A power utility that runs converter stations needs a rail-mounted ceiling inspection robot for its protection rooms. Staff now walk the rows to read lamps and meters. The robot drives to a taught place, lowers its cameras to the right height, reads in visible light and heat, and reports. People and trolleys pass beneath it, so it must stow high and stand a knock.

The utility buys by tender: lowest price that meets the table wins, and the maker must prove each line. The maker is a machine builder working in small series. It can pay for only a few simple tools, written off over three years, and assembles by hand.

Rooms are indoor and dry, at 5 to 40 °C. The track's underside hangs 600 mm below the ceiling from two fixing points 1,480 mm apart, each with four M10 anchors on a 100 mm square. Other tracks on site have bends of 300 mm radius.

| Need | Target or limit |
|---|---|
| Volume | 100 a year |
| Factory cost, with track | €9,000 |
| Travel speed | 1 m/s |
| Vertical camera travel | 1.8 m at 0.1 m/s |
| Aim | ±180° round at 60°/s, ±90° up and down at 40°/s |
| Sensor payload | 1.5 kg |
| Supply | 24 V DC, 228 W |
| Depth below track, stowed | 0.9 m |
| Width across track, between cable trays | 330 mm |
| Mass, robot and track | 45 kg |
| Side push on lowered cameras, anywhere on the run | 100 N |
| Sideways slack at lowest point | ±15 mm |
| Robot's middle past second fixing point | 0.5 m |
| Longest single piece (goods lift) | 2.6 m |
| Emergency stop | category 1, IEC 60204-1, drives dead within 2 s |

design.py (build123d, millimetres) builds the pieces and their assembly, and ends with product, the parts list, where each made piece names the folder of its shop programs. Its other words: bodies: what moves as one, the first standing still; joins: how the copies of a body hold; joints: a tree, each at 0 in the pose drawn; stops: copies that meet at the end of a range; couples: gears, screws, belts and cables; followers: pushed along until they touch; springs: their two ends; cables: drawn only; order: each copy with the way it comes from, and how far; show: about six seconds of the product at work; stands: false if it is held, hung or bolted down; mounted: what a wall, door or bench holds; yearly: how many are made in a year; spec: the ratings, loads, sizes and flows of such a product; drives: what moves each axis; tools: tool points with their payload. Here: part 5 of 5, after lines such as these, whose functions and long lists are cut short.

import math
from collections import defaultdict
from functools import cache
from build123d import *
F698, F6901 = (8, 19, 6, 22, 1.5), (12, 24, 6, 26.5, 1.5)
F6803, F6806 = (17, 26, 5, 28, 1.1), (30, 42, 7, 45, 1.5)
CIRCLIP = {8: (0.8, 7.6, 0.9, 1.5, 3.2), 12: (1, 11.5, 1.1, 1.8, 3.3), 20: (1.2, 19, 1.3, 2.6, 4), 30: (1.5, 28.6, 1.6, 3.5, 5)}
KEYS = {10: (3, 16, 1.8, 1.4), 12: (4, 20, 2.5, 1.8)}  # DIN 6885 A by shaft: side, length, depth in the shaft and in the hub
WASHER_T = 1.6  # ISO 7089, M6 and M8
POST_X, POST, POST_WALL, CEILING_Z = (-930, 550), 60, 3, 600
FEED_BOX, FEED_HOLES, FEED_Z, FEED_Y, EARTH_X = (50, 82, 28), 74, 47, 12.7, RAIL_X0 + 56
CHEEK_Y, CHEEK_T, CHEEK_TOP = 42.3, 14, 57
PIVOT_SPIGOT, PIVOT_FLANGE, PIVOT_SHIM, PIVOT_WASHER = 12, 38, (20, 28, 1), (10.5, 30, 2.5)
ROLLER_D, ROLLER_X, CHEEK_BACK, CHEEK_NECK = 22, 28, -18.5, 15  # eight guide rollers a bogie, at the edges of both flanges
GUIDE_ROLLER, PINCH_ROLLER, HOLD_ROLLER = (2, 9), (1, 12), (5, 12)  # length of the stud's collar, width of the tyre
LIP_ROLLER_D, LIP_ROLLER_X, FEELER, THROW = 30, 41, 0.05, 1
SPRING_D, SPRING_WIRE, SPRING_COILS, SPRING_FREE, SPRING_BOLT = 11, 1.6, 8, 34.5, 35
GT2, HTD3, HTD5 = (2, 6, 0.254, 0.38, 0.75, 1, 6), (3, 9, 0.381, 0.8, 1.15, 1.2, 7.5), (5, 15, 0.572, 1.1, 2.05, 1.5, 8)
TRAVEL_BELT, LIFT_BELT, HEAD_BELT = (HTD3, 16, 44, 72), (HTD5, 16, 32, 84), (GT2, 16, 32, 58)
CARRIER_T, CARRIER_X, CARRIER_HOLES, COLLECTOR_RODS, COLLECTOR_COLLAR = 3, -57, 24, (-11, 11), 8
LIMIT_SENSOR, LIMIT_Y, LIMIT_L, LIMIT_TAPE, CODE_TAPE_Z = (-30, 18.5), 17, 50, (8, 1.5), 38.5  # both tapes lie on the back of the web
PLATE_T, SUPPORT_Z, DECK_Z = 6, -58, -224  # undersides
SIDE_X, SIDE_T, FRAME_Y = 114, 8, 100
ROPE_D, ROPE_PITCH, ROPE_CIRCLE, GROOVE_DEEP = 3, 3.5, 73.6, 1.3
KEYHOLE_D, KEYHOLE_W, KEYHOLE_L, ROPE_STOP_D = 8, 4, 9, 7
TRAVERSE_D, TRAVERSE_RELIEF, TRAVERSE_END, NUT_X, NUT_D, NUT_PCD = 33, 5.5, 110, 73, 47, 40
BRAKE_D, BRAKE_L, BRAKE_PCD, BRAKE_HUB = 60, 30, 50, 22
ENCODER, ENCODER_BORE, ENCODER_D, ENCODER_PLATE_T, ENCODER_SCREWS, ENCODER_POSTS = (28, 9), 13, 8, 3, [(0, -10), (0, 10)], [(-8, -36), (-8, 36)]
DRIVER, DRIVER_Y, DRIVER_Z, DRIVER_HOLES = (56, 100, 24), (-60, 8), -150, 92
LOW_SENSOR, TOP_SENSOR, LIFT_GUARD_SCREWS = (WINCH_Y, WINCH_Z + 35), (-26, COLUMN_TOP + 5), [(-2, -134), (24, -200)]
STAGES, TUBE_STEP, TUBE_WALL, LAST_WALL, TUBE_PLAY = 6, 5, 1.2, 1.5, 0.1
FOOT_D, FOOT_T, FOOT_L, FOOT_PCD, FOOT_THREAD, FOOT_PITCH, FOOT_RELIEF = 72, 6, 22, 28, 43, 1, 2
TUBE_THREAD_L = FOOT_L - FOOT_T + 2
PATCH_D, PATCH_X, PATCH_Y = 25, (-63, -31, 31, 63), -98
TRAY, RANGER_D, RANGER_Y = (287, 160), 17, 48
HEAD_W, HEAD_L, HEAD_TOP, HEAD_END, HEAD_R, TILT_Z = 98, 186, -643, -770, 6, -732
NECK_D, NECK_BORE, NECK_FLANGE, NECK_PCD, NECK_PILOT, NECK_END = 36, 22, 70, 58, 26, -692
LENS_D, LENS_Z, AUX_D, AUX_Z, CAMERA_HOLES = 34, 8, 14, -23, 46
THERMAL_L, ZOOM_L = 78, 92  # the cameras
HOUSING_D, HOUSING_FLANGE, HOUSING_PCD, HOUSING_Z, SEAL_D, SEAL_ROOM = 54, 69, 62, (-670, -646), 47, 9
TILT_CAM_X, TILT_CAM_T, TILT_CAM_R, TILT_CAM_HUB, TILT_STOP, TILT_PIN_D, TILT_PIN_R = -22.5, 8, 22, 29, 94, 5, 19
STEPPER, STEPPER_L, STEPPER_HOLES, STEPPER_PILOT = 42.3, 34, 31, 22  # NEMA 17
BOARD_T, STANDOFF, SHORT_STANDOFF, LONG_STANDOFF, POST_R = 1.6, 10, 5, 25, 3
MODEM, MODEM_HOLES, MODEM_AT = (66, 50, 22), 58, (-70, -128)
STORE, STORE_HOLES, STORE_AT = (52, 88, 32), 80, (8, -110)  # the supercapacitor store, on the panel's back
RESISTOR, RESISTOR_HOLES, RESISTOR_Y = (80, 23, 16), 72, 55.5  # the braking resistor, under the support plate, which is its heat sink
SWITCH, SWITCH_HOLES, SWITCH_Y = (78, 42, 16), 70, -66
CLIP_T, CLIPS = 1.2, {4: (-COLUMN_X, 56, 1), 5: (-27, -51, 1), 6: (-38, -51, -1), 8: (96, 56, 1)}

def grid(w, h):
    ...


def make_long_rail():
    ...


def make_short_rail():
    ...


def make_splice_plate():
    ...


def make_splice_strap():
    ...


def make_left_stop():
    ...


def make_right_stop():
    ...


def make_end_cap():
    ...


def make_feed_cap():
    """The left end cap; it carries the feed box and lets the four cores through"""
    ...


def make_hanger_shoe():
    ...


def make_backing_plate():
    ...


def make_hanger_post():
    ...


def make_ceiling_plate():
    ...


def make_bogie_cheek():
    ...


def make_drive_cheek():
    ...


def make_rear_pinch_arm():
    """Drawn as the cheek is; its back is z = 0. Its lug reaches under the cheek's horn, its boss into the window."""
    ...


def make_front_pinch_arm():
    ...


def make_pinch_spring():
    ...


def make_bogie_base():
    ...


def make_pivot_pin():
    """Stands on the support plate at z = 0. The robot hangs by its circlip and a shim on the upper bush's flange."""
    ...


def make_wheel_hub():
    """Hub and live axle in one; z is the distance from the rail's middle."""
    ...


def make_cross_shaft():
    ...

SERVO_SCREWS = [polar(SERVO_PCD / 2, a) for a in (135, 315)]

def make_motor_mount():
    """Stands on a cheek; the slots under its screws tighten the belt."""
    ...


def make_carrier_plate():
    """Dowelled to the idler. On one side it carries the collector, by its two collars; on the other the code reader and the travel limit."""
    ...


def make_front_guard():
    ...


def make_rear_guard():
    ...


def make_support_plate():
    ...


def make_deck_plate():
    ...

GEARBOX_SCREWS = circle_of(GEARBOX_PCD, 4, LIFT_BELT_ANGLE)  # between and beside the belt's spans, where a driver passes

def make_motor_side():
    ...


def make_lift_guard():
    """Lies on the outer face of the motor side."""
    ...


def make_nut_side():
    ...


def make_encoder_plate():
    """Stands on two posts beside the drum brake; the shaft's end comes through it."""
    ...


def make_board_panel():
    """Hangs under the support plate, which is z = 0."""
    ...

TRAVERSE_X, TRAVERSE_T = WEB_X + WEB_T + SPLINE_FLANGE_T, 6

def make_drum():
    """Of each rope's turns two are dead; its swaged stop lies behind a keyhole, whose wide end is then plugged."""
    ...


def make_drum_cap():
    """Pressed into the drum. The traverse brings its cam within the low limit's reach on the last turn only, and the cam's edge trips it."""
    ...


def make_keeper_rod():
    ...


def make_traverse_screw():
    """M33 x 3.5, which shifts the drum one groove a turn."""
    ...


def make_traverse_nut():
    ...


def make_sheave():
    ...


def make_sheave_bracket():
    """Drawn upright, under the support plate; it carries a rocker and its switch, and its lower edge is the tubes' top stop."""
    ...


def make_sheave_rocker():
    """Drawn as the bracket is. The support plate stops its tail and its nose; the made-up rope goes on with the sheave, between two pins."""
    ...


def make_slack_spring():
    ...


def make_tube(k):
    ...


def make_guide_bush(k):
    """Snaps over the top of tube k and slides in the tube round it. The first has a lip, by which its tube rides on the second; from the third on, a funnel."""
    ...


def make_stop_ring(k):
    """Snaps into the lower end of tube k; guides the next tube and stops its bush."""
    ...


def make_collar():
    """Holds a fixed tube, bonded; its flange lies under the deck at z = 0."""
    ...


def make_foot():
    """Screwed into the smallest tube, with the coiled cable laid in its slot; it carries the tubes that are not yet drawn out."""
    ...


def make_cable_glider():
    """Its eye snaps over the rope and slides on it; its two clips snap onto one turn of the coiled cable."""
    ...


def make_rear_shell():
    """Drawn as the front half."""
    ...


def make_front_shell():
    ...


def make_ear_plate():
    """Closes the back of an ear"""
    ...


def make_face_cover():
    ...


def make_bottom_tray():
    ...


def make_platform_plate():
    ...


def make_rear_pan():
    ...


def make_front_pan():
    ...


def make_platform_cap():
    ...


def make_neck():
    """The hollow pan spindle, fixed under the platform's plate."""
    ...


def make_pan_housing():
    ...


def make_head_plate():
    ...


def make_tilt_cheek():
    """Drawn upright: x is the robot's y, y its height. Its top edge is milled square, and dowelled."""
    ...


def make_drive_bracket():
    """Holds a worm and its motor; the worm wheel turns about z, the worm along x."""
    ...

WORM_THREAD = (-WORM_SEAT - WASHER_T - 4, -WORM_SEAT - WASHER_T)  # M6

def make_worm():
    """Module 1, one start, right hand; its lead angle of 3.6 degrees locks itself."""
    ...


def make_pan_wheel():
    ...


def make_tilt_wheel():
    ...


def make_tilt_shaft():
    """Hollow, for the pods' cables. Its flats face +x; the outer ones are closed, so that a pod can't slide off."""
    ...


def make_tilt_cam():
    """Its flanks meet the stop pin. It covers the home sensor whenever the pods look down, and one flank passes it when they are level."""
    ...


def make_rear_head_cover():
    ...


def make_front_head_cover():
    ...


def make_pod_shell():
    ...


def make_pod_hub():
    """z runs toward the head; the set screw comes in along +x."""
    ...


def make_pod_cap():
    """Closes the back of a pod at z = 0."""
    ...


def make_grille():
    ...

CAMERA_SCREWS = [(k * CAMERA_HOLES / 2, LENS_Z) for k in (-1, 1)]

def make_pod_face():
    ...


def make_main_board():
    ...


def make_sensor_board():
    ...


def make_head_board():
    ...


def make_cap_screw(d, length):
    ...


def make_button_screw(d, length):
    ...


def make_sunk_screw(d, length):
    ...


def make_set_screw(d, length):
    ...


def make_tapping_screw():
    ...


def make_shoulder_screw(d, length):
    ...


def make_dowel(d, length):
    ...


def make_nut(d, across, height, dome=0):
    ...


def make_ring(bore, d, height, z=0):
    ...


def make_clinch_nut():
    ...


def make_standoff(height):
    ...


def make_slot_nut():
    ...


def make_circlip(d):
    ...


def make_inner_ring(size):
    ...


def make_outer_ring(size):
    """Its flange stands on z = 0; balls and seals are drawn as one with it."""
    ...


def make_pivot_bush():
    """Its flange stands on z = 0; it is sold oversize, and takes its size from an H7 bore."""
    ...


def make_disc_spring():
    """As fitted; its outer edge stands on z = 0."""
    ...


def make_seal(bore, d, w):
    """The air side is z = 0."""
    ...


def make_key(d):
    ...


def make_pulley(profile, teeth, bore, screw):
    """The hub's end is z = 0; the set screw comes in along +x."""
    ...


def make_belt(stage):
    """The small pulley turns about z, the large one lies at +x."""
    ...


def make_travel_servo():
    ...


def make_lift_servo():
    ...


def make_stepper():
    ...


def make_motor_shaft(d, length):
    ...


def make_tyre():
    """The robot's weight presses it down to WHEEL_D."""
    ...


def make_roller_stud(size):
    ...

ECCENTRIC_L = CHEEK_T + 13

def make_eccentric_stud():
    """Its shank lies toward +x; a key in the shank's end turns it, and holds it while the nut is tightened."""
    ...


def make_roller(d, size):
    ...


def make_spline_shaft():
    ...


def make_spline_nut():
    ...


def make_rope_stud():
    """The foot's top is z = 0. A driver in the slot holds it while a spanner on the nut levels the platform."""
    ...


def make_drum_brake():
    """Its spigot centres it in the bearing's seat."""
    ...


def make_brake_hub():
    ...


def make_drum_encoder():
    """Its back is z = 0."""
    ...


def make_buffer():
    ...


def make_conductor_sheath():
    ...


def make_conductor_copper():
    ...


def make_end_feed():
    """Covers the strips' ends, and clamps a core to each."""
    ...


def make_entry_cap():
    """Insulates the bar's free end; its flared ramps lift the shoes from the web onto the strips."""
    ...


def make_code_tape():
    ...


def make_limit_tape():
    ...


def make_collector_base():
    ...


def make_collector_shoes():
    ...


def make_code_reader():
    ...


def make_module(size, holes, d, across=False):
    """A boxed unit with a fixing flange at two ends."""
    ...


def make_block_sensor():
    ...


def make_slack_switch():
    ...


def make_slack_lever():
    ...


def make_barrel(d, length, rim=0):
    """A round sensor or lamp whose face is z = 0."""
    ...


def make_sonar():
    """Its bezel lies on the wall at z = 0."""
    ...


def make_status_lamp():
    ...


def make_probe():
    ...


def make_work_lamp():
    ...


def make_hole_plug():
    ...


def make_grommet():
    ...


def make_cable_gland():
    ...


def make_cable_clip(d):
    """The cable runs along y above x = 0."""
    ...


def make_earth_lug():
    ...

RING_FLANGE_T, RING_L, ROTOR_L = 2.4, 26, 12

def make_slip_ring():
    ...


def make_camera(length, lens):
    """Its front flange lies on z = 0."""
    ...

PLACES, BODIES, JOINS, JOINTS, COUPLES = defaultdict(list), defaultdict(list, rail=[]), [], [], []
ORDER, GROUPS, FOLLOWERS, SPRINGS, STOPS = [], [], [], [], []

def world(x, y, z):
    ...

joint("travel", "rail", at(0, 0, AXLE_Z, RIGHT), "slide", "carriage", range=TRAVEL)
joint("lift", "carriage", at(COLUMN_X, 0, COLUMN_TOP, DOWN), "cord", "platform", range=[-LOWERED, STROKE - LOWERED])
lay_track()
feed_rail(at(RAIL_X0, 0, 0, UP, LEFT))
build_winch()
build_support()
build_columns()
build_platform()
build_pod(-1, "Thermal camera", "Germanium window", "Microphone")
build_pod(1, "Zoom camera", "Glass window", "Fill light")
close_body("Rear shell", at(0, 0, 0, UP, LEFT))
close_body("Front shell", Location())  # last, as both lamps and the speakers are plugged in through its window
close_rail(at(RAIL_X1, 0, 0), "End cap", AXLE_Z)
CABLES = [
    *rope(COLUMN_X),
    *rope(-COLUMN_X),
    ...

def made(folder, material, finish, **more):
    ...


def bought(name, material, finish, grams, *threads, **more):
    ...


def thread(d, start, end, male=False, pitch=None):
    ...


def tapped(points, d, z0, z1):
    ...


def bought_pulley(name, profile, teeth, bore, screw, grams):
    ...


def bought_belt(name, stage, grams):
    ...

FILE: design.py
def bought_bearing(name, size, grams):
    sold = "flanged sealed ball bearing {}-2RS, {} x {} x {}".format(name, *size[:3])
    return {f"{name} outer ring": bought(sold, "bearing steel", "steel", 0.7 * grams), f"{name} inner ring": bought(sold, "bearing steel", "steel", 0.3 * grams)}


ALU, EXTRUDED, SHEET, ACETAL, MOULDED = "aluminium 6061-T6", "aluminium 6063-T6", "aluminium 5052-H32", "acetal (POM)", "PC-ABS V0"
GREY, WHITE, BLACK, POD_GREY, BLACK_ALU = "#5d5d62 paint", "#eceeee paint", "#17181c paint", "#76767b paint", "#111214 anodised aluminium"
TRAVEL_SERVO, LIFT_SERVO = "servo motor 40 mm, 24 V 100 W, 0.32 N m, 3000 rpm, with encoder and power-off brake", "servo gear motor 40 mm, 24 V 100 W, planetary 50:1, 12 N m, with encoder and power-off brake"
NEMA17, SPLINE, ROLLER = "hybrid stepper motor, 42 mm frame, 34 long, 1.8 degrees, 1.3 A, 0.26 N m", "ball spline LF16 with flanged nut, ends turned to 12, keyway, one tip turned to 8", "stud track roller 22 x 9, acetal tyre on a needle bearing, M6, 1.5 kN static"
SOFT_ROLLER, ECCENTRIC_ROLLER = "stud track roller 30 x 12, polyurethane tyre, M6", "track roller 30 x 12 on an eccentric stud M8, 1 mm throw, acetal tyre on a needle bearing, 500 N rolling"
DRUM_BRAKE, SLACK = "permanent-magnet power-off brake 60 x 30, bore 12, keyway, 6 N m, 24 V 14 W", "normally open signal microswitch, V3 size, with a 25 mm roller lever, gold contacts, 30 V 0.1 A"
DRUM_ENCODER = "capacitive shaft encoder 28 x 28 x 9, bore 8, 2048 pulses a turn, 5 V"
CONDUCTOR, COLLECTOR, SLIP_RING = "conductor bar, 4 poles at 10 mm, 24 V 25 A, with end feed and entry cap", "sprung current collector, 4 pivoting copper-graphite shoes, 19 mm stroke, 15 A", "capsule slip ring 22 mm, 12 ways, 2 A, Ethernet"
UNIT_TAPS = tapped([(-CARRIER_HOLES / 2, 0), (CARRIER_HOLES / 2, 0)], 4, 0, 8)
CAMERA_TAPS = tapped([(x, 0) for x, _ in CAMERA_SCREWS], 3, 0, -5)
STANDARDS = {"Cap screw": "ISO4762", "Sunk screw": "ISO10642", "Button screw": "ISO7380", "Set screw": "ISO4026", "Lock nut": "ISO7040", "Washer": "ISO7089", "Dowel": "ISO2338", "Thin nut": "ISO4035"}


def copies(piece, shape):
    return [place * shape for place in PLACES[piece]]


if __name__ == "__main__":
    assembly = Compound(children=[
        *copies("Long rail", make_long_rail()),  # Long rail
        *copies("Short rail", make_short_rail()),  # Short rail
        *copies("Splice plate", make_splice_plate()),  # Splice plate
        *copies("Splice strap", make_splice_strap()),  # Splice strap
        *copies("Left stop", make_left_stop()),  # Left stop
        *copies("Right stop", make_right_stop()),  # Right stop
        *copies("End cap", make_end_cap()),  # End cap
        *copies("Feed cap", make_feed_cap()),  # Feed cap
        *copies("Hanger shoe", make_hanger_shoe()),  # Hanger shoe
        *copies("Backing plate", make_backing_plate()),  # Backing plate
        *copies("Hanger post", make_hanger_post()),  # Hanger post
        *copies("Ceiling plate", make_ceiling_plate()),  # Ceiling plate
        *copies("Bogie cheek", make_bogie_cheek()),  # Bogie cheek
        *copies("Drive cheek", make_drive_cheek()),  # Drive cheek
        *copies("Front pinch arm", make_front_pinch_arm()),  # Front pinch arm
        *copies("Rear pinch arm", make_rear_pinch_arm()),  # Rear pinch arm
        *copies("Pinch spring", make_pinch_spring()),  # Pinch spring
        *copies("Bogie base", make_bogie_base()),  # Bogie base
        *copies("Pivot pin", make_pivot_pin()),  # Pivot pin
        *copies("Wheel hub", make_wheel_hub()),  # Wheel hub
        *copies("Cross shaft", make_cross_shaft()),  # Cross shaft
        *copies("Motor mount", make_motor_mount()),  # Motor mount
        *copies("Carrier plate", make_carrier_plate()),  # Carrier plate
        *copies("Front guard", make_front_guard()),  # Front guard
        *copies("Rear guard", make_rear_guard()),  # Rear guard
        *copies("Lift guard", make_lift_guard()),  # Lift guard
        *copies("Support plate", make_support_plate()),  # Support plate
        *copies("Deck plate", make_deck_plate()),  # Deck plate
        *copies("Motor side", make_motor_side()),  # Motor side
        *copies("Nut side", make_nut_side()),  # Nut side
        *copies("Encoder plate", make_encoder_plate()),  # Encoder plate
        *copies("Board panel", make_board_panel()),  # Board panel
        *copies("Drum", make_drum()),  # Drum
        *copies("Drum cap", make_drum_cap()),  # Drum cap
        *copies("Keeper rod", make_keeper_rod()),  # Keeper rod
        *copies("Traverse screw", make_traverse_screw()),  # Traverse screw
        *copies("Traverse nut", make_traverse_nut()),  # Traverse nut
        *copies("Sheave", make_sheave()),  # Sheave
        *copies("Sheave bracket", make_sheave_bracket()),  # Sheave bracket
        *copies("Sheave rocker", make_sheave_rocker()),  # Sheave rocker
        *copies("Slack spring", make_slack_spring()),  # Slack spring
        *copies("Tube 0", make_tube(0)),  # Tube 0
        *copies("Tube 1", make_tube(1)),  # Tube 1
        *copies("Tube 2", make_tube(2)),  # Tube 2
        *copies("Tube 3", make_tube(3)),  # Tube 3
        *copies("Tube 4", make_tube(4)),  # Tube 4
        *copies("Tube 5", make_tube(5)),  # Tube 5
        *copies("Tube 6", make_tube(6)),  # Tube 6
        *copies("Guide bush 1", make_guide_bush(1)),  # Guide bush 1
        *copies("Guide bush 2", make_guide_bush(2)),  # Guide bush 2
        *copies("Guide bush 3", make_guide_bush(3)),  # Guide bush 3
        *copies("Guide bush 4", make_guide_bush(4)),  # Guide bush 4
        *copies("Guide bush 5", make_guide_bush(5)),  # Guide bush 5
        *copies("Guide bush 6", make_guide_bush(6)),  # Guide bush 6
        *copies("Stop ring 0", make_stop_ring(0)),  # Stop ring 0
        *copies("Stop ring 1", make_stop_ring(1)),  # Stop ring 1
        *copies("Stop ring 2", make_stop_ring(2)),  # Stop ring 2
        *copies("Stop ring 3", make_stop_ring(3)),  # Stop ring 3
        *copies("Stop ring 4", make_stop_ring(4)),  # Stop ring 4
        *copies("Stop ring 5", make_stop_ring(5)),  # Stop ring 5
        *copies("Collar", make_collar()),  # Collar
        *copies("Foot", make_foot()),  # Foot
        *copies("Cable glider", make_cable_glider()),  # Cable glider
        *copies("Front shell", make_front_shell()),  # Front shell
        *copies("Rear shell", make_rear_shell()),  # Rear shell
        *copies("Ear plate", make_ear_plate()),  # Ear plate
        *copies("Face cover", make_face_cover()),  # Face cover
        *copies("Bottom tray", make_bottom_tray()),  # Bottom tray
        *copies("Platform plate", make_platform_plate()),  # Platform plate
        *copies("Front pan", make_front_pan()),  # Front pan
        *copies("Rear pan", make_rear_pan()),  # Rear pan
        *copies("Platform cap", make_platform_cap()),  # Platform cap
        *copies("Neck", make_neck()),  # Neck
        *copies("Pan housing", make_pan_housing()),  # Pan housing
        *copies("Head plate", make_head_plate()),  # Head plate
        *copies("Tilt cheek", make_tilt_cheek()),  # Tilt cheek
        *copies("Drive bracket", make_drive_bracket()),  # Drive bracket
        *copies("Worm", make_worm()),  # Worm
        *copies("Pan wheel", make_pan_wheel()),  # Pan wheel
        *copies("Tilt wheel", make_tilt_wheel()),  # Tilt wheel
        *copies("Tilt shaft", make_tilt_shaft()),  # Tilt shaft
        *copies("Tilt cam", make_tilt_cam()),  # Tilt cam
        *copies("Front head cover", make_front_head_cover()),  # Front head cover
        *copies("Rear head cover", make_rear_head_cover()),  # Rear head cover
        *copies("Pod shell", make_pod_shell()),  # Pod shell
        *copies("Pod hub", make_pod_hub()),  # Pod hub
        *copies("Pod cap", make_pod_cap()),  # Pod cap
        *copies("Grille", make_grille()),  # Grille
        *copies("Pod face", make_pod_face()),  # Pod face
        *copies("Main board", make_main_board()),  # Main board
        *copies("Sensor board", make_sensor_board()),  # Sensor board
        *copies("Head board", make_head_board()),  # Head board
        *copies("Lock nut M6", make_nut(6, 10, 5.2, 1.8)),  # Lock nut M6
        *copies("Lock nut M8", make_nut(8, 13, 6.8, 2.4)),  # Lock nut M8
        *copies("Pivot washer", make_ring(*PIVOT_WASHER)),  # Pivot washer
        *copies("Pivot shim", make_ring(*PIVOT_SHIM)),  # Pivot shim
        *copies("Pivot bush", make_pivot_bush()),  # Pivot bush
        *copies("Lock nut M10", make_nut(10, 16, 8.4, 3)),  # Lock nut M10
        *copies("Washer M3", make_ring(3.2, 7, 0.5)),  # Washer M3
        *copies("Washer M4", make_ring(4.3, 9, 0.8)),  # Washer M4
        *copies("Washer M6", make_ring(6.4, 12, WASHER_T)),  # Washer M6
        *copies("Washer M8", make_ring(8.4, 16, WASHER_T)),  # Washer M8
        *copies("Thin nut M6", make_nut(6, 10, 3)),  # Thin nut M6
        *copies("Disc spring", make_disc_spring()),  # Disc spring
        *copies("Tapping screw", make_tapping_screw()),  # Tapping screw
        *copies("Insert M3", make_ring(3, 4, 5, -5)),  # Insert M3
        *copies("Insert M4", make_ring(4, 5, 6, -6)),  # Insert M4
        *copies("Clinch nut M3", make_clinch_nut()),  # Clinch nut M3
        *copies("Shoulder screw", make_shoulder_screw(8, 10)),  # Shoulder screw
        *copies("Arm pivot", make_shoulder_screw(8, 16)),  # Arm pivot
        *copies("Spring bolt", make_shoulder_screw(6, SPRING_BOLT)),  # Spring bolt
        *copies("Dowel 4x20", make_dowel(4, 20)),  # Dowel 4x20
        *copies("Dowel 4x12", make_dowel(4, 12)),  # Dowel 4x12
        *copies("Dowel 3x12", make_dowel(3, 12)),  # Dowel 3x12
        *copies("Dowel 5x24", make_dowel(TILT_PIN_D, 24)),  # Dowel 5x24
        *copies("Standoff M3x10", make_standoff(STANDOFF)),  # Standoff M3x10
        *copies("Standoff M3x5", make_standoff(SHORT_STANDOFF)),  # Standoff M3x5
        *copies("Standoff M3x25", make_standoff(LONG_STANDOFF)),  # Standoff M3x25
        *copies("Standoff M3x30", make_standoff(BRAKE_L)),  # Standoff M3x30
        *copies("Slot nut", make_slot_nut()),  # Slot nut
        *copies("Post spacer", make_ring(6.4, 12, POST - 2 * POST_WALL)),  # Post spacer
        *copies("Buffer", make_buffer()),  # Buffer
        *copies("Key 10", make_key(10)),  # Key 10
        *copies("Key 12", make_key(12)),  # Key 12
        *copies("Circlip 8", make_circlip(8)),  # Circlip 8
        *copies("Circlip 12", make_circlip(12)),  # Circlip 12
        *copies("Circlip 20", make_circlip(20)),  # Circlip 20
        *copies("Circlip 30", make_circlip(30)),  # Circlip 30
        *copies("F698 outer ring", make_outer_ring(F698)),  # F698 outer ring
        *copies("F698 inner ring", make_inner_ring(F698)),  # F698 inner ring
        *copies("F6901 outer ring", make_outer_ring(F6901)),  # F6901 outer ring
        *copies("F6901 inner ring", make_inner_ring(F6901)),  # F6901 inner ring
        *copies("F6803 outer ring", make_outer_ring(F6803)),  # F6803 outer ring
        *copies("F6803 inner ring", make_inner_ring(F6803)),  # F6803 inner ring
        *copies("F6806 outer ring", make_outer_ring(F6806)),  # F6806 outer ring
        *copies("F6806 inner ring", make_inner_ring(F6806)),  # F6806 inner ring
        *copies("Pan seal", make_seal(NECK_D, SEAL_D, 7)),  # Pan seal
        *copies("Tilt seal", make_seal(*F6803[:2], 6)),  # Tilt seal
        *copies("Pulley 3M 16", make_pulley(HTD3, TRAVEL_BELT[1], 8, 4)),  # Pulley 3M 16
        *copies("Pulley 3M 44", make_pulley(HTD3, TRAVEL_BELT[2], 8, 4)),  # Pulley 3M 44
        *copies("Pulley 5M 16", make_pulley(HTD5, LIFT_BELT[1], 10, 5)),  # Pulley 5M 16
        *copies("Pulley 5M 32", make_pulley(HTD5, LIFT_BELT[2], 12, 5)),  # Pulley 5M 32
        *copies("Pulley GT2 16", make_pulley(GT2, HEAD_BELT[1], 5, 3)),  # Pulley GT2 16
        *copies("Pulley GT2 32", make_pulley(GT2, HEAD_BELT[2], 8, 3)),  # Pulley GT2 32
        *copies("Travel belt", make_belt(TRAVEL_BELT)),  # Travel belt
        *copies("Lift belt", make_belt(LIFT_BELT)),  # Lift belt
        *copies("Head belt", make_belt(HEAD_BELT)),  # Head belt
        *copies("Travel servo", make_travel_servo()),  # Travel servo
        *copies("Travel servo shaft", make_motor_shaft(8, 25)),  # Travel servo shaft
        *copies("Lift servo", make_lift_servo()),  # Lift servo
        *copies("Lift servo shaft", make_motor_shaft(10, 34)),  # Lift servo shaft
        *copies("Stepper", make_stepper()),  # Stepper
        *copies("Stepper shaft", make_motor_shaft(5, 24)),  # Stepper shaft
        *copies("Tyre", make_tyre()),  # Tyre
        *copies("Roller stud", make_roller_stud(GUIDE_ROLLER)),  # Roller stud
        *copies("Guide roller", make_roller(ROLLER_D, GUIDE_ROLLER)),  # Guide roller
        *copies("Pinch stud", make_roller_stud(PINCH_ROLLER)),  # Pinch stud
        *copies("Pinch roller", make_roller(LIP_ROLLER_D, PINCH_ROLLER)),  # Pinch roller
        *copies("Eccentric stud", make_eccentric_stud()),  # Eccentric stud
        *copies("Hold-down roller", make_roller(LIP_ROLLER_D, HOLD_ROLLER)),  # Hold-down roller
        *copies("Spline shaft", make_spline_shaft()),  # Spline shaft
        *copies("Spline nut", make_spline_nut()),  # Spline nut
        *copies("Rope stud", make_rope_stud()),  # Rope stud
        *copies("Rope stop", make_ring(ROPE_D, ROPE_STOP_D, 7)),  # Rope stop
        *copies("Keyhole plug", make_barrel(KEYHOLE_D + 0.4, 8)),  # Keyhole plug
        *copies("Drum brake", make_drum_brake()),  # Drum brake
        *copies("Brake hub", make_brake_hub()),  # Brake hub
        *copies("Drum encoder", make_drum_encoder()),  # Drum encoder
        *copies("Encoder rotor", make_ring(ENCODER_D, ENCODER_BORE - 1, ENCODER[1] - 2, 0.5)),  # Encoder rotor
        *copies("Slack switch", make_slack_switch()),  # Slack switch
        *copies("Slack lever", make_slack_lever()),  # Slack lever
        *copies("Conductor sheath", make_conductor_sheath()),  # Conductor sheath
        *copies("Conductor copper", make_conductor_copper()),  # Conductor copper
        *copies("End feed", make_end_feed()),  # End feed
        *copies("Entry cap", make_entry_cap()),  # Entry cap
        *copies("Code tape", make_code_tape()),  # Code tape
        *copies("Limit tape", make_limit_tape()),  # Limit tape
        *copies("Feed box", make_module(FEED_BOX, FEED_HOLES, 4)),  # Feed box
        *copies("Toothed washer M4", make_ring(4.3, 8, 0.5)),  # Toothed washer M4
        *copies("Toothed washer M8", make_ring(8.4, 15, 0.8)),  # Toothed washer M8
        *copies("Earth lug", make_earth_lug()),  # Earth lug
        *copies("Collector base", make_collector_base()),  # Collector base
        *copies("Collector shoes", make_collector_shoes()),  # Collector shoes
        *copies("Code reader", make_code_reader()),  # Code reader
        *copies("Servo driver", make_module(DRIVER, DRIVER_HOLES, 4)),  # Servo driver
        *copies("Modem", make_module(MODEM, MODEM_HOLES, 3, True)),  # Modem
        *copies("Computer", make_module(MODEM, MODEM_HOLES, 3, True)),  # Computer
        *copies("Energy store", make_module(STORE, STORE_HOLES, 3)),  # Energy store
        *copies("Braking resistor", make_module(RESISTOR, RESISTOR_HOLES, 3, True)),  # Braking resistor
        *copies("Network switch", make_module(SWITCH, SWITCH_HOLES, 3, True)),  # Network switch

        *copies("Home sensor", make_block_sensor()),  # Home sensor
        *copies("Top sensor", make_block_sensor()),  # Top sensor
        *copies("Low limit", make_barrel(8, 36)),  # Low limit
        *copies("Sensor nut", make_nut(8, 13, 4)),  # Sensor nut
        *copies("Travel limit", make_barrel(8, LIMIT_L)),  # Travel limit
        *copies("Sonar", make_sonar()),  # Sonar
        *copies("Range sensor", make_barrel(RANGER_D, 13, 1.5)),  # Range sensor
        *copies("Work lamp", make_work_lamp()),  # Work lamp
        *copies("Status lamp", make_status_lamp()),  # Status lamp
        *copies("Lamp nut", make_nut(30, 36, 5)),  # Lamp nut
        *copies("Climate probe", make_probe()),  # Climate probe
        *copies("Probe nut", make_nut(12, 16, 4)),  # Probe nut
        *copies("Speaker", make_barrel(20, 4, 2)),  # Speaker
        *copies("Vent patch", make_barrel(PATCH_D, 0.5)),  # Vent patch
        *copies("Hole plug", make_hole_plug()),  # Hole plug
        *copies("Grommet", make_grommet()),  # Grommet
        *copies("Cable gland", make_cable_gland()),  # Cable gland
        *copies("Gland nut", make_nut(12, 18, 5)),  # Gland nut
        *copies("Cable clip 4", make_cable_clip(4)),  # Cable clip 4
        *copies("Cable clip 5", make_cable_clip(5)),  # Cable clip 5
        *copies("Cable clip 6", make_cable_clip(6)),  # Cable clip 6
        *copies("Cable clip 8", make_cable_clip(8)),  # Cable clip 8
        *copies("Slip ring", make_slip_ring()),  # Slip ring
        *copies("Slip ring rotor", make_barrel(7.8, ROTOR_L + 19.9)),  # Slip ring rotor
        *copies("Thermal camera", make_camera(THERMAL_L, 32)),  # Thermal camera
        *copies("Zoom camera", make_camera(ZOOM_L, 36)),  # Zoom camera
        *copies("Germanium window", make_barrel(LENS_D, 2)),  # Germanium window
        *copies("Glass window", make_barrel(LENS_D, 2)),  # Glass window
        *copies("Microphone", make_barrel(AUX_D, 10, 3)),  # Microphone
        *copies("Fill light", make_barrel(AUX_D, 12, 1)),  # Fill light
        *copies("Button screw M3x12", make_button_screw(3, 12)),  # Button screw M3x12
        *copies("Button screw M4x8", make_button_screw(4, 8)),  # Button screw M4x8
        *copies("Cap screw M3x6", make_cap_screw(3, 6)),  # Cap screw M3x6
        *copies("Cap screw M3x8", make_cap_screw(3, 8)),  # Cap screw M3x8
        *copies("Cap screw M3x10", make_cap_screw(3, 10)),  # Cap screw M3x10
        *copies("Cap screw M3x16", make_cap_screw(3, 16)),  # Cap screw M3x16
        *copies("Cap screw M4x8", make_cap_screw(4, 8)),  # Cap screw M4x8
        *copies("Cap screw M4x10", make_cap_screw(4, 10)),  # Cap screw M4x10
        *copies("Cap screw M4x12", make_cap_screw(4, 12)),  # Cap screw M4x12
        *copies("Cap screw M4x14", make_cap_screw(4, 14)),  # Cap screw M4x14
        *copies("Cap screw M4x16", make_cap_screw(4, 16)),  # Cap screw M4x16
        *copies("Cap screw M4x18", make_cap_screw(4, 18)),  # Cap screw M4x18
        *copies("Cap screw M4x20", make_cap_screw(4, 20)),  # Cap screw M4x20
        *copies("Cap screw M4x25", make_cap_screw(4, 25)),  # Cap screw M4x25
        *copies("Cap screw M5x12", make_cap_screw(5, 12)),  # Cap screw M5x12
        *copies("Cap screw M5x14", make_cap_screw(5, 14)),  # Cap screw M5x14
        *copies("Cap screw M5x25", make_cap_screw(5, 25)),  # Cap screw M5x25
        *copies("Cap screw M6x40", make_cap_screw(6, 40)),  # Cap screw M6x40
        *copies("Cap screw M6x80", make_cap_screw(6, 80)),  # Cap screw M6x80
        *copies("Cap screw M8x12", make_cap_screw(8, 12)),  # Cap screw M8x12
        *copies("Cap screw M8x14", make_cap_screw(8, 14)),  # Cap screw M8x14
        *copies("Cap screw M8x20", make_cap_screw(8, 20)),  # Cap screw M8x20
        *copies("Set screw M3x4", make_set_screw(3, 4)),  # Set screw M3x4
        *copies("Set screw M3x5", make_set_screw(3, 5)),  # Set screw M3x5
        *copies("Set screw M4x5", make_set_screw(4, 5)),  # Set screw M4x5
        *copies("Set screw M4x8", make_set_screw(4, 8)),  # Set screw M4x8
        *copies("Set screw M5x6", make_set_screw(5, 6)),  # Set screw M5x6
        *copies("Sunk screw M3x6", make_sunk_screw(3, 6)),  # Sunk screw M3x6
        *copies("Sunk screw M3x8", make_sunk_screw(3, 8)),  # Sunk screw M3x8
        *copies("Sunk screw M3x10", make_sunk_screw(3, 10)),  # Sunk screw M3x10
        *copies("Sunk screw M3x12", make_sunk_screw(3, 12)),  # Sunk screw M3x12
        *copies("Sunk screw M4x14", make_sunk_screw(4, 14)),  # Sunk screw M4x14
        *copies("Sunk screw M5x12", make_sunk_screw(5, 12)),  # Sunk screw M5x12
    ])

product = {
    "name": "Ceiling-rail inspection robot",
    "yearly": 100,
    "pieces": {
        "Long rail": made("long_rail", EXTRUDED, "anodised aluminium"),
        "Short rail": made("short_rail", EXTRUDED, "anodised aluminium"),
        "Splice plate": made("splice_plate", ALU, "aluminium"),
        "Splice strap": made("splice_strap", SHEET, "aluminium"),
        "Left stop": made("left_stop", ALU, "aluminium"),
        "Right stop": made("right_stop", ALU, "aluminium"),
        "End cap": made("end_cap", ALU, "aluminium"),
        "Feed cap": made("feed_cap", ALU, "aluminium"),
        "Hanger shoe": made("hanger_shoe", SHEET, GREY),
        "Backing plate": made("backing_plate", ALU, GREY),
        "Hanger post": made("hanger_post", EXTRUDED, GREY),
        "Ceiling plate": made("ceiling_plate", SHEET, GREY),
        "Bogie cheek": made("bogie_cheek", ALU, "aluminium"),
        "Drive cheek": made("drive_cheek", ALU, "aluminium"),
        "Front pinch arm": made("front_pinch_arm", ALU, "aluminium"),
        "Rear pinch arm": made("rear_pinch_arm", ALU, "aluminium"),
        "Pinch spring": made("pinch_spring", "spring steel", "zinc steel"),
        "Bogie base": made("bogie_base", ALU, "aluminium"),
        "Pivot pin": made("pivot_pin", "alloy steel 42CrMo4", "blackened steel", threads=[thread(10, (0, 0, -PLATE_T - 1), (0, 0, -22), True)]),
        "Wheel hub": made("wheel_hub", "steel C45", "blackened steel"),
        "Cross shaft": made("cross_shaft", "hardened shaft steel", "ground steel"),
        "Motor mount": made("motor_mount", ALU, "aluminium"),
        "Carrier plate": made("carrier_plate", SHEET, "aluminium"),
        "Front guard": made("front_guard", "PA12", "black plastic"),
        "Rear guard": made("rear_guard", "PA12", "black plastic"),
        "Lift guard": made("lift_guard", "PA12", "black plastic"),
        "Support plate": made("support_plate", ALU, "aluminium"),
        "Deck plate": made("deck_plate", ALU, "aluminium"),
        "Motor side": made("motor_side", ALU, "aluminium", threads=[thread(8, (*LOW_SENSOR, SIDE_T), (*LOW_SENSOR, 0), False, 1)]),
        "Nut side": made("nut_side", ALU, "aluminium"),
        "Encoder plate": made("encoder_plate", SHEET, "aluminium"),
        "Board panel": made("board_panel", SHEET, "aluminium"),
        "Drum": made("drum", ALU, "#55565a anodised aluminium"),
        "Drum cap": made("drum_cap", ALU, "aluminium"),
        "Keeper rod": made("keeper_rod", ALU, "aluminium"),
        "Traverse screw": made("traverse_screw", "steel C45", "blackened steel", threads=[thread(TRAVERSE_D, (0, 0, TRAVERSE_X + TRAVERSE_T + TRAVERSE_RELIEF), (0, 0, TRAVERSE_END), True, ROPE_PITCH)]),
        "Traverse nut": made("traverse_nut", "phosphor bronze", "bronze", threads=[thread(TRAVERSE_D, (0, 0, NUT_X), (0, 0, SIDE_X), False, ROPE_PITCH)]),
        "Sheave": made("sheave", ACETAL, "white plastic"),
        "Sheave bracket": made("sheave_bracket", ALU, "aluminium"),
        "Sheave rocker": made("sheave_rocker", ALU, "aluminium"),
        "Slack spring": made("slack_spring", "spring steel", "zinc steel"),
        **{f"Tube {k}": made(f"tube_{k}", EXTRUDED, BLACK_ALU) for k in range(STAGES)},
        "Tube 6": made("tube_6", EXTRUDED, BLACK_ALU, threads=[thread(FOOT_THREAD, (0, 0, 0), (0, 0, TUBE_THREAD_L), False, FOOT_PITCH)]),
        **{f"Guide bush {k}": made(f"guide_bush_{k}", ACETAL, "black plastic") for k in range(1, STAGES + 1)},
        **{f"Stop ring {k}": made(f"stop_ring_{k}", ACETAL, "black plastic") for k in range(STAGES)},
        "Collar": made("collar", ALU, BLACK_ALU),
        "Foot": made("foot", ALU, "aluminium", threads=[thread(FOOT_THREAD, (0, 0, FOOT_L - FOOT_T), (0, 0, FOOT_RELIEF), True, FOOT_PITCH)]),
        "Cable glider": made("cable_glider", "PA12", "white plastic"),
        "Front shell": made("front_shell", MOULDED, GREY),
        "Rear shell": made("rear_shell", MOULDED, GREY),
        "Ear plate": made("ear_plate", "ABS", GREY),
        "Face cover": made("face_cover", MOULDED, WHITE),
        "Bottom tray": made("bottom_tray", "PA12", GREY),
        "Platform plate": made("platform_plate", ALU, "aluminium"),
        "Front pan": made("front_pan", MOULDED, POD_GREY),
        "Rear pan": made("rear_pan", MOULDED, POD_GREY),
        "Platform cap": made("platform_cap", MOULDED, WHITE),
        "Neck": made("neck", ALU, BLACK_ALU),
        "Pan housing": made("pan_housing", ALU, "aluminium"),
        "Head plate": made("head_plate", ALU, "aluminium"),
        "Tilt cheek": made("tilt_cheek", ALU, "aluminium"),
        "Drive bracket": made("drive_bracket", ALU, "aluminium"),
        "Worm": made("worm", "alloy steel 42CrMo4", "steel", threads=[thread(6, *[(0, 0, z) for z in WORM_THREAD], True)]),
        "Pan wheel": made("pan_wheel", "phosphor bronze", "bronze"),
        "Tilt wheel": made("tilt_wheel", "phosphor bronze", "bronze"),
        "Tilt shaft": made("tilt_shaft", "stainless steel 303", "stainless steel"),
        "Tilt cam": made("tilt_cam", "mild steel S235", "blackened steel"),
        "Front head cover": made("front_head_cover", MOULDED, BLACK),
        "Rear head cover": made("rear_head_cover", MOULDED, BLACK),
        "Pod shell": made("pod_shell", EXTRUDED, POD_GREY),
        "Pod hub": made("pod_hub", ALU, BLACK_ALU),
        "Pod cap": made("pod_cap", "PA12", POD_GREY),
        "Grille": made("grille", "stainless steel 304", "#47474a paint"),
        "Pod face": made("pod_face", ALU, "#a9abad paint"),
        "Main board": made("main_board", "FR4", "green plastic"),
        "Sensor board": made("sensor_board", "FR4", "green plastic"),
        "Head board": made("head_board", "FR4", "green plastic"),
        **{name: {"bought": f"{STANDARDS[kind]} {size}"} for name in PLACES for kind, _, size in [name.rpartition(" ")] if kind in STANDARDS},
        "Tapping screw": {"bought": "TAPPING 2.2x6.5"},
        "Insert M3": {"bought": "INSERT M3x5"},
        "Insert M4": {"bought": "INSERT M4x6"},
        "Clinch nut M3": {"bought": "CLINCH M3"},
        "Shoulder screw": bought("shoulder screw 8 x 10, M6, ISO 7379, 12.9", "steel", "blackened steel", 11, thread(6, (0, 0, 0), (0, 0, -11), True)),
        "Arm pivot": bought("shoulder screw 8 x 16, M6, ISO 7379, 12.9", "steel", "blackened steel", 13.5, thread(6, (0, 0, 0), (0, 0, -11), True)),
        "Spring bolt": bought("shoulder screw 6 x 35, M5, ISO 7379, 12.9", "steel", "blackened steel", 11.5, thread(5, (0, 0, 0), (0, 0, -9.5), True)),
        "Pivot washer": bought("large or penny washer ISO7093 M10, 30 x 2.5, zinc steel", "mild steel", "zinc steel", 12.2),
        "Pivot shim": bought("shim ring 20 x 28 x 1, steel, DIN 988", "steel", "steel", 2.4),
        "Pivot bush": bought("flanged composite bush 20 x 23 x 11.5, flange 30", "mild steel strip with sintered bronze and PTFE lining", "tin-plated steel", 12),
        "Disc spring": bought("disc spring DIN 2093 C, 16 x 8.2 x 0.4, 154 N", "spring steel 51CrV4", "blackened spring steel", 0.47, flexible=True),
        "Standoff M3x10": bought("brass board standoff M3 x 10, male-female", "brass", "brass", 2.1, thread(3, (0, 0, 0), (0, 0, -6), True), thread(3, (0, 0, STANDOFF), (0, 0, STANDOFF - 7))),
        "Standoff M3x5": bought("brass standoff M3 x 5, male-female", "brass", "brass", 1.2, thread(3, (0, 0, 0), (0, 0, -6), True), thread(3, (0, 0, SHORT_STANDOFF), (0, 0, 1))),
        "Standoff M3x25": bought("brass standoff M3 x 25, male-female", "brass", "brass", 5.4, thread(3, (0, 0, 0), (0, 0, -6), True), thread(3, (0, 0, LONG_STANDOFF), (0, 0, LONG_STANDOFF - 7))),
        "Standoff M3x30": bought("brass standoff M3 x 30, male-female", "brass", "brass", 6.4, thread(3, (0, 0, 0), (0, 0, -6), True), thread(3, (0, 0, BRAKE_L), (0, 0, BRAKE_L - 7))),
        "Slot nut": bought("T-slot nut for profile, slot 8, M8, steel", "mild steel", "zinc steel", 12.6, thread(8, (0, 0, 1.2), (0, 0, -6.4))),
        "Post spacer": bought("aluminium round spacer M6 x 54, plain, outside 12", "aluminium", "aluminium", 11.8),
        "Buffer": bought("rubber stop buffer with stud 15 x 15, M4 x 10, 70 Shore A", "rubber", "black rubber", 5, thread(4, (0, 0, 0), (0, 0, -10), True)),
        **{f"Key {d}": bought(f"parallel key DIN6885 A {side} x {side} x {length}, steel C45", "steel C45", "steel", round(0.0075 * side**2 * length, 1)) for d, (side, length, *_) in KEYS.items()},
        **{f"Circlip {d}": bought(f"shaft circlip DIN 471 {d} x {size[0]}, groove {size[1]} x {size[2]}", "spring steel", "blackened spring steel", round(0.004 * d * d, 1), flexible=True) for d, size in CIRCLIP.items()},
        **bought_bearing("F698", F698, 8),
        **bought_bearing("F6901", F6901, 12),
        **bought_bearing("F6803", F6803, 9),
        **bought_bearing("F6806", F6806, 26),
        "Pan seal": bought("rotary shaft seal 36 x 47 x 7, type A, nbr", "rubber", "black rubber", 10),
        "Tilt seal": bought("rotary shaft seal 17 x 26 x 6, type A, nbr", "rubber", "black rubber", 4),
        "Pulley 3M 16": bought_pulley("HTD 3M", HTD3, TRAVEL_BELT[1], 8, 4, 7),
        "Pulley 3M 44": bought_pulley("HTD 3M", HTD3, TRAVEL_BELT[2], 8, 4, 50),
        "Pulley 5M 16": bought_pulley("HTD 5M", HTD5, LIFT_BELT[1], 10, 5, 27),
        "Pulley 5M 32": bought_pulley("HTD 5M", HTD5, LIFT_BELT[2], 12, 5, 100),
        "Pulley GT2 16": bought_pulley("GT2", GT2, HEAD_BELT[1], 5, 3, 3.3),
        "Pulley GT2 32": bought_pulley("GT2", GT2, HEAD_BELT[2], 8, 3, 12),
        "Travel belt": bought_belt("HTD 3M", TRAVEL_BELT, 4.3),
        "Lift belt": bought_belt("HTD 5M", LIFT_BELT, 24),
        "Head belt": bought_belt("GT2", HEAD_BELT, 1),
        "Travel servo": bought(TRAVEL_SERVO, "aluminium", "black paint", 710, *tapped(SERVO_SCREWS, 4, 0, -8)),
        "Travel servo shaft": bought(TRAVEL_SERVO, "steel", "steel", 17),
        "Lift servo": bought(LIFT_SERVO, "aluminium", "black paint", 1120, *tapped([(x, -y) for x, y in GEARBOX_SCREWS], 4, 0, -9)),
        "Lift servo shaft": bought(LIFT_SERVO, "steel", "steel", 31),
        "Stepper": bought(NEMA17, "steel", "black paint", 214, *tapped(grid(STEPPER_HOLES, STEPPER_HOLES), 3, 0, -4.5)),
        "Stepper shaft": bought(NEMA17, "steel", "steel", 6),
        "Tyre": bought("polyurethane tyre 50 x 14.5, bore 40, 92 Shore A", "polyurethane rubber", "#c8641e plastic", 12),
        "Roller stud": bought(ROLLER, "steel", "steel", 8, thread(6, (0, 0, 0), (0, 0, -9), True)),
        "Guide roller": bought(ROLLER, ACETAL, "white plastic", 10),
        "Pinch stud": bought(SOFT_ROLLER, "steel", "steel", 8, thread(6, (0, 0, 0), (0, 0, -9), True)),
        "Pinch roller": bought(SOFT_ROLLER, "polyurethane", "#c8641e plastic", 21),
        "Eccentric stud": bought(ECCENTRIC_ROLLER, "steel", "steel", 22, thread(8, (THROW, 0, 1 - CHEEK_T), (THROW, 0, -ECCENTRIC_L), True)),
        "Hold-down roller": bought(ECCENTRIC_ROLLER, ACETAL, "white plastic", 22),
        "Spline shaft": bought(SPLINE, "bearing steel", "steel", 385),
        "Spline nut": bought(SPLINE, "bearing steel", "steel", 260),
        "Rope stud": bought("swage stud M6 for 3 mm wire rope", "stainless steel", "stainless steel", 17, thread(6, (0, 0, 8), (0, 0, -40), True)),
        "Rope stop": bought("swaged end stop 7 x 7 for 3 mm wire rope", "copper", "copper", 2),
        "Keyhole plug": bought("rubber plug for an 8 mm hole, 8 long", "rubber", "black rubber", 0.5),
        "Drum brake": bought(DRUM_BRAKE, "steel", "zinc steel", 400),
        "Brake hub": bought(DRUM_BRAKE, "steel", "steel", 55),
        "Drum encoder": bought(DRUM_ENCODER, "PBT", "black plastic", 10, *tapped(ENCODER_SCREWS, 3, 0, 5)),
        "Encoder rotor": bought(DRUM_ENCODER, "aluminium", "aluminium", 1.2),
        "Slack switch": bought(SLACK, "PBT", "black plastic", 6.1),
        "Slack lever": bought(SLACK, "stainless steel", "stainless steel", 0.84),
        "Conductor sheath": bought(CONDUCTOR, "PVC", "#0f5c50 plastic", 950),
        "Conductor copper": bought(CONDUCTOR, "copper", "copper", 620),
        "End feed": bought(CONDUCTOR, "PA6", "#0f5c50 plastic", 20),
        "Entry cap": bought(CONDUCTOR, "PA6", "#0f5c50 plastic", 5),
        "Code tape": bought("barcode position tape 30 mm, self-adhesive", "PET", "white plastic", 30),
        "Limit tape": bought("magnetic marker tape 8 x 1.5, one pole a face, self-adhesive", "PVC", "black plastic", 14),
        "Feed box": bought("end feed box for conductor bar, 4 terminals and earth, 25 A", "ABS", "dark grey plastic", 70),
        "Toothed washer M4": bought("serrated lock washer DIN 6798 A 4.3", "spring steel", "zinc steel", 0.1),
        "Toothed washer M8": bought("serrated lock washer DIN 6798 A 8.4", "spring steel", "zinc steel", 0.7),
        "Earth lug": bought("ring lug M8, crimped on 2.5 mm2", "copper", "tin", 1),
        "Collector base": bought(COLLECTOR, "PA6", "black plastic", 45, *UNIT_TAPS),
        "Collector shoes": bought(COLLECTOR, "copper-graphite", "copper", 35),
        "Code reader": bought("barcode position sensor 24 V 2 W, RS-485", "aluminium", "#b4231e paint", 60, *UNIT_TAPS),
        "Servo driver": bought("servo driver 24 V, 8 A, 20 A peak, CANopen, with 2 A brake output, an input for a second encoder and a limit input for each direction", "aluminium", "black paint", 170),
        "Modem": bought("DC power-line Ethernet modem 24 V 3 W, 100 Mbit/s", "ABS", "dark grey plastic", 60),
        "Computer": bought("embedded Linux computer, 2 Ethernet ports and CAN, 24 V 4 W", "aluminium", "black paint", 90),
        "Energy store": bought("supercapacitor DC UPS module 24 V 10 A, 2.5 F, with ideal diode, charger and its own fuse", "aluminium", "black paint", 130),
        "Braking resistor": bought("aluminium-housed braking resistor 15 ohm, 50 W on a plate, with a 130 C thermal fuse", "aluminium", "anodised aluminium", 45),
        "Network switch": bought("Ethernet switch, 4 ports, 24 V 1.5 W", "steel", "dark grey paint", 70),
        "Home sensor": bought("inductive proximity sensor, block 7 x 7 x 22, 2.5 mm, 24 V NPN", "PBT", "black plastic", 4),
        "Top sensor": bought("convergent-beam photoelectric sensor, block 7 x 7 x 22, 8 mm, 24 V PNP, normally closed", "PBT", "black plastic", 4),
        "Low limit": bought("all-metal inductive proximity sensor M8 x 1, 2 mm, 24 V PNP, normally closed", "stainless steel", "stainless steel", 12, thread(8, (0, 0, 0), (0, 0, -36), True, 1)),
        "Sensor nut": bought("sensor lock nut M8 x 1, 13 across flats", "stainless steel", "stainless steel", 3, thread(8, (0, 0, 0), (0, 0, 4), False, 1)),
        "Travel limit": bought("magnetic marker sensor M8 x 1, 15 mm, north and south outputs, 24 V PNP, normally closed", "stainless steel", "stainless steel", 15, thread(8, (0, 0, 0), (0, 0, -LIMIT_L), True, 1)),
        "Sonar": bought("sealed ultrasonic obstacle sensor 14 mm, 5 V, 2 m", "aluminium", "black plastic", 5),
        "Range sensor": bought("time-of-flight range sensor 17 mm, 5 V, 4 m", "ABS", "black plastic", 8),
        "Work lamp": bought("LED work lamp 52 x 28, 24 V 2 W", "PC", "#d9d6c8 plastic", 17),
        "Status lamp": bought("LED status lamp 42 mm, M30, 24 V 0.5 W", "PC", "#a9abad plastic", 20, thread(30, (0, 0, 0), (0, 0, -20), True, 1.5)),
        "Lamp nut": bought("panel nut M30 x 1.5", "PA6", "black plastic", 3, thread(30, (0, 0, 0), (0, 0, 5), False, 1.5)),
        "Climate probe": bought("temperature, humidity and ozone probe 17 mm, M12, 5 V", "stainless steel", "#77766c paint", 40, thread(12, (0, 0, 0), (0, 0, -12), True, 1)),
        "Probe nut": bought("panel nut M12 x 1", "brass", "brass", 4, thread(12, (0, 0, 0), (0, 0, 4), False, 1)),
        "Speaker": bought("sealed loudspeaker 20 mm, 8 ohm, 0.5 W", "steel", "black plastic", 3),
        "Vent patch": bought("self-adhesive acoustic vent 25 mm", "felt", "#4a4a4d plastic", 0.2),  # a PTFE membrane on fleece
        "Hole plug": bought("ribbed blanking plug for an 8 mm counterbore, head 11", "TPE", "#dcdedd plastic", 0.3),
        "Grommet": bought("slit rubber cable bush for a 10 mm hole, bore 7", "rubber", "black rubber", 0.3),
        "Cable gland": bought("nylon cable gland M12 x 1.5 for 3.5 to 7 mm, 15 across flats", "PA6", "light grey plastic", 3.9, thread(12, (0, 0, 0), (0, 0, -7), True, 1.5)),
        "Gland nut": bought("gland lock nut M12 x 1.5, nylon", "PA6", "light grey plastic", 1, thread(12, (0, 0, 0), (0, 0, 5), False, 1.5)),
        **{f"Cable clip {d}": bought(f"nylon P-clip {d} mm, 10 wide, M4, black", "PA6", "black plastic", round(0.3 + 0.06 * d, 2), flexible=True) for d in CLIPS},
        "Slip ring": bought(SLIP_RING, "PC", "black plastic", 24),
        "Slip ring rotor": bought(SLIP_RING, "PC", "black plastic", 4),
        "Thermal camera": bought("thermal camera module 160 x 120, 25 Hz, Ethernet, with a biased microphone input, 24 V 2 W", "aluminium", "black paint", 170, *CAMERA_TAPS),
        "Zoom camera": bought("zoom camera module 1080p, Ethernet, with a switched lamp output, 24 V 4 W", "aluminium", "black paint", 230, *CAMERA_TAPS),
        "Germanium window": bought("germanium window 34 x 2", "glass", "#2c2f3a paint", 10),
        "Glass window": bought("glass window 34 x 2, coated", "glass", "clear", 4.5),
        "Microphone": bought("sealed electret microphone 14 mm", "aluminium", "black plastic", 4),
        "Fill light": bought("LED fill light 14 mm, 24 V 1 W", "PC", "#f2efd8 plastic", 4),
    },
    "bodies": dict(BODIES),
    "joins": JOINS,
    "joints": JOINTS,
    "couples": COUPLES,
    "springs": SPRINGS,
    "stops": STOPS,
    "followers": [*FOLLOWERS, {"joint": "collector", "between": ["Collector shoes-1", "Conductor copper-1"], "toward": 1}],
    "drives": [
        # 0.32 N m through two belts of 44:16 to 50 mm wheels would give 85 N; the pinched tyres grip 190 N at rest, and 0.5 m/s2 takes 20 N.
        # Should the brake drop at full speed with the mast down, each hold-down roller takes 115 N, and 295 N at the mast's first swing
        {"joint": "travel", "by": ["Travel servo-1", "Travel servo shaft-1"], "rated": 60, "peak": 70, "speed": 1000, "brake": True},
        # 50:1 and a belt of 2:1 to the drum: 100 mm/s of lift; the driver's current limit keeps the torque to what the belt and keys bear
        {"joint": "winch", "by": ["Lift servo-1", "Lift servo shaft-1"], "rated": 6, "peak": 12, "speed": 160, "brake": True},
        # a belt of 2:1 and a worm of 50:1, which holds without a brake
        {"joint": "pan", "by": ["Stepper-1", "Stepper shaft-1"], "rated": 2, "peak": 4, "speed": 60},
        {"joint": "tilt", "by": ["Stepper-2", "Stepper shaft-2"], "rated": 2, "peak": 4, "speed": 40},
    ],
    "tools": [{"on": "Tilt shaft-1", "at": world(0, 0, TILT_Z), "payload_kg": 1.5}],
    # Rails: 24 V 9.5 A from the feed box, along the conductor bar and through the collector, to the main board's 10 A fuse, and through the energy store to all loads.
    #   The supply, its fuse and the emergency stop, which cuts the bar, are in the fixed cabinet. The rail is bonded to the feed box's earth and 0 V.
    #   The store gives 270 J down to 19 V: 1.2 s at full load, so a bouncing shoe goes unnoticed. After 30 ms without the rail the controller ramps the drives
    #     to a stop and sheds the steppers and lamps, which leaves the computer 10 s to shut down.
    #   Commands: power line -> modem -> Ethernet -> computer -> CAN -> both servo drivers and the three boards' controllers.
    #   24 V drives, 7.5 A: main board relay, held by the controller -> travel and lift drivers -> each servo's winding, encoder and brake; the drum brake shares the lift's brake output.
    #     The lift driver cuts this output once the drum's encoder is 3 degrees ahead of the motor's or behind it, as when the belt breaks on the way down or up.
    #     The relay's coil is fed from before the store, so an emergency stop opens it within 1.6 s whatever the controller does (stop category 1).
    #     A chopper on this rail switches the braking resistor in at 29.4 V and out at 28.3 V. If it sticks, the controller opens the relay; the resistor's thermal fuse stands behind that.
    #   24 V branches, each with its fuse: modem and computer 1 A; code reader and travel limit 0.5 A; the lift's limits 0.5 A; lamps 0.5 A.
    #   Limits, wired to the drivers; each bars one direction, so the robot backs off by itself: left and right end; top sensor; low limit in series with both slack switches.
    #   24 V mast, 1 A, fused at 2 A, with Ethernet and CAN: coiled cable in the left column -> sensor board and network switch -> slip ring -> head board -> both steppers and cameras.
    #     The thermal camera biases and digitises the microphone; the zoom camera switches the fill light.
    #   5 V 1 A and 3.3 V: a converter on each board -> controllers, sonars, range sensor, probe, speakers.
    #   Inputs: code reader, the four limit lines, range sensor (main board); platform sonars, probe (sensor board); pan and tilt home, head sonars (head board).
    "cables": CABLES,
    "order": ORDER,
    "show": [
        {"move": {"travel": -500}, "seconds": 1.2},
        {"move": {"winch": 1500, "pan": 180}, "seconds": 2},
        {"move": {"pan": 130, "tilt": -40}, "seconds": 0.8},
        {"move": {"pan": 60, "tilt": 50}, "seconds": 0.8},
        {"move": {"winch": 0, "pan": 0, "tilt": 0}, "seconds": 1.6},
        {"move": {"travel": 300}, "seconds": 1.2},
    ],
    "spec": {"grams": 38500, "volts": 24, "watts": 228},
    "stands": False,
    "mounted": ["Ceiling plate-1", "Ceiling plate-2"],
}
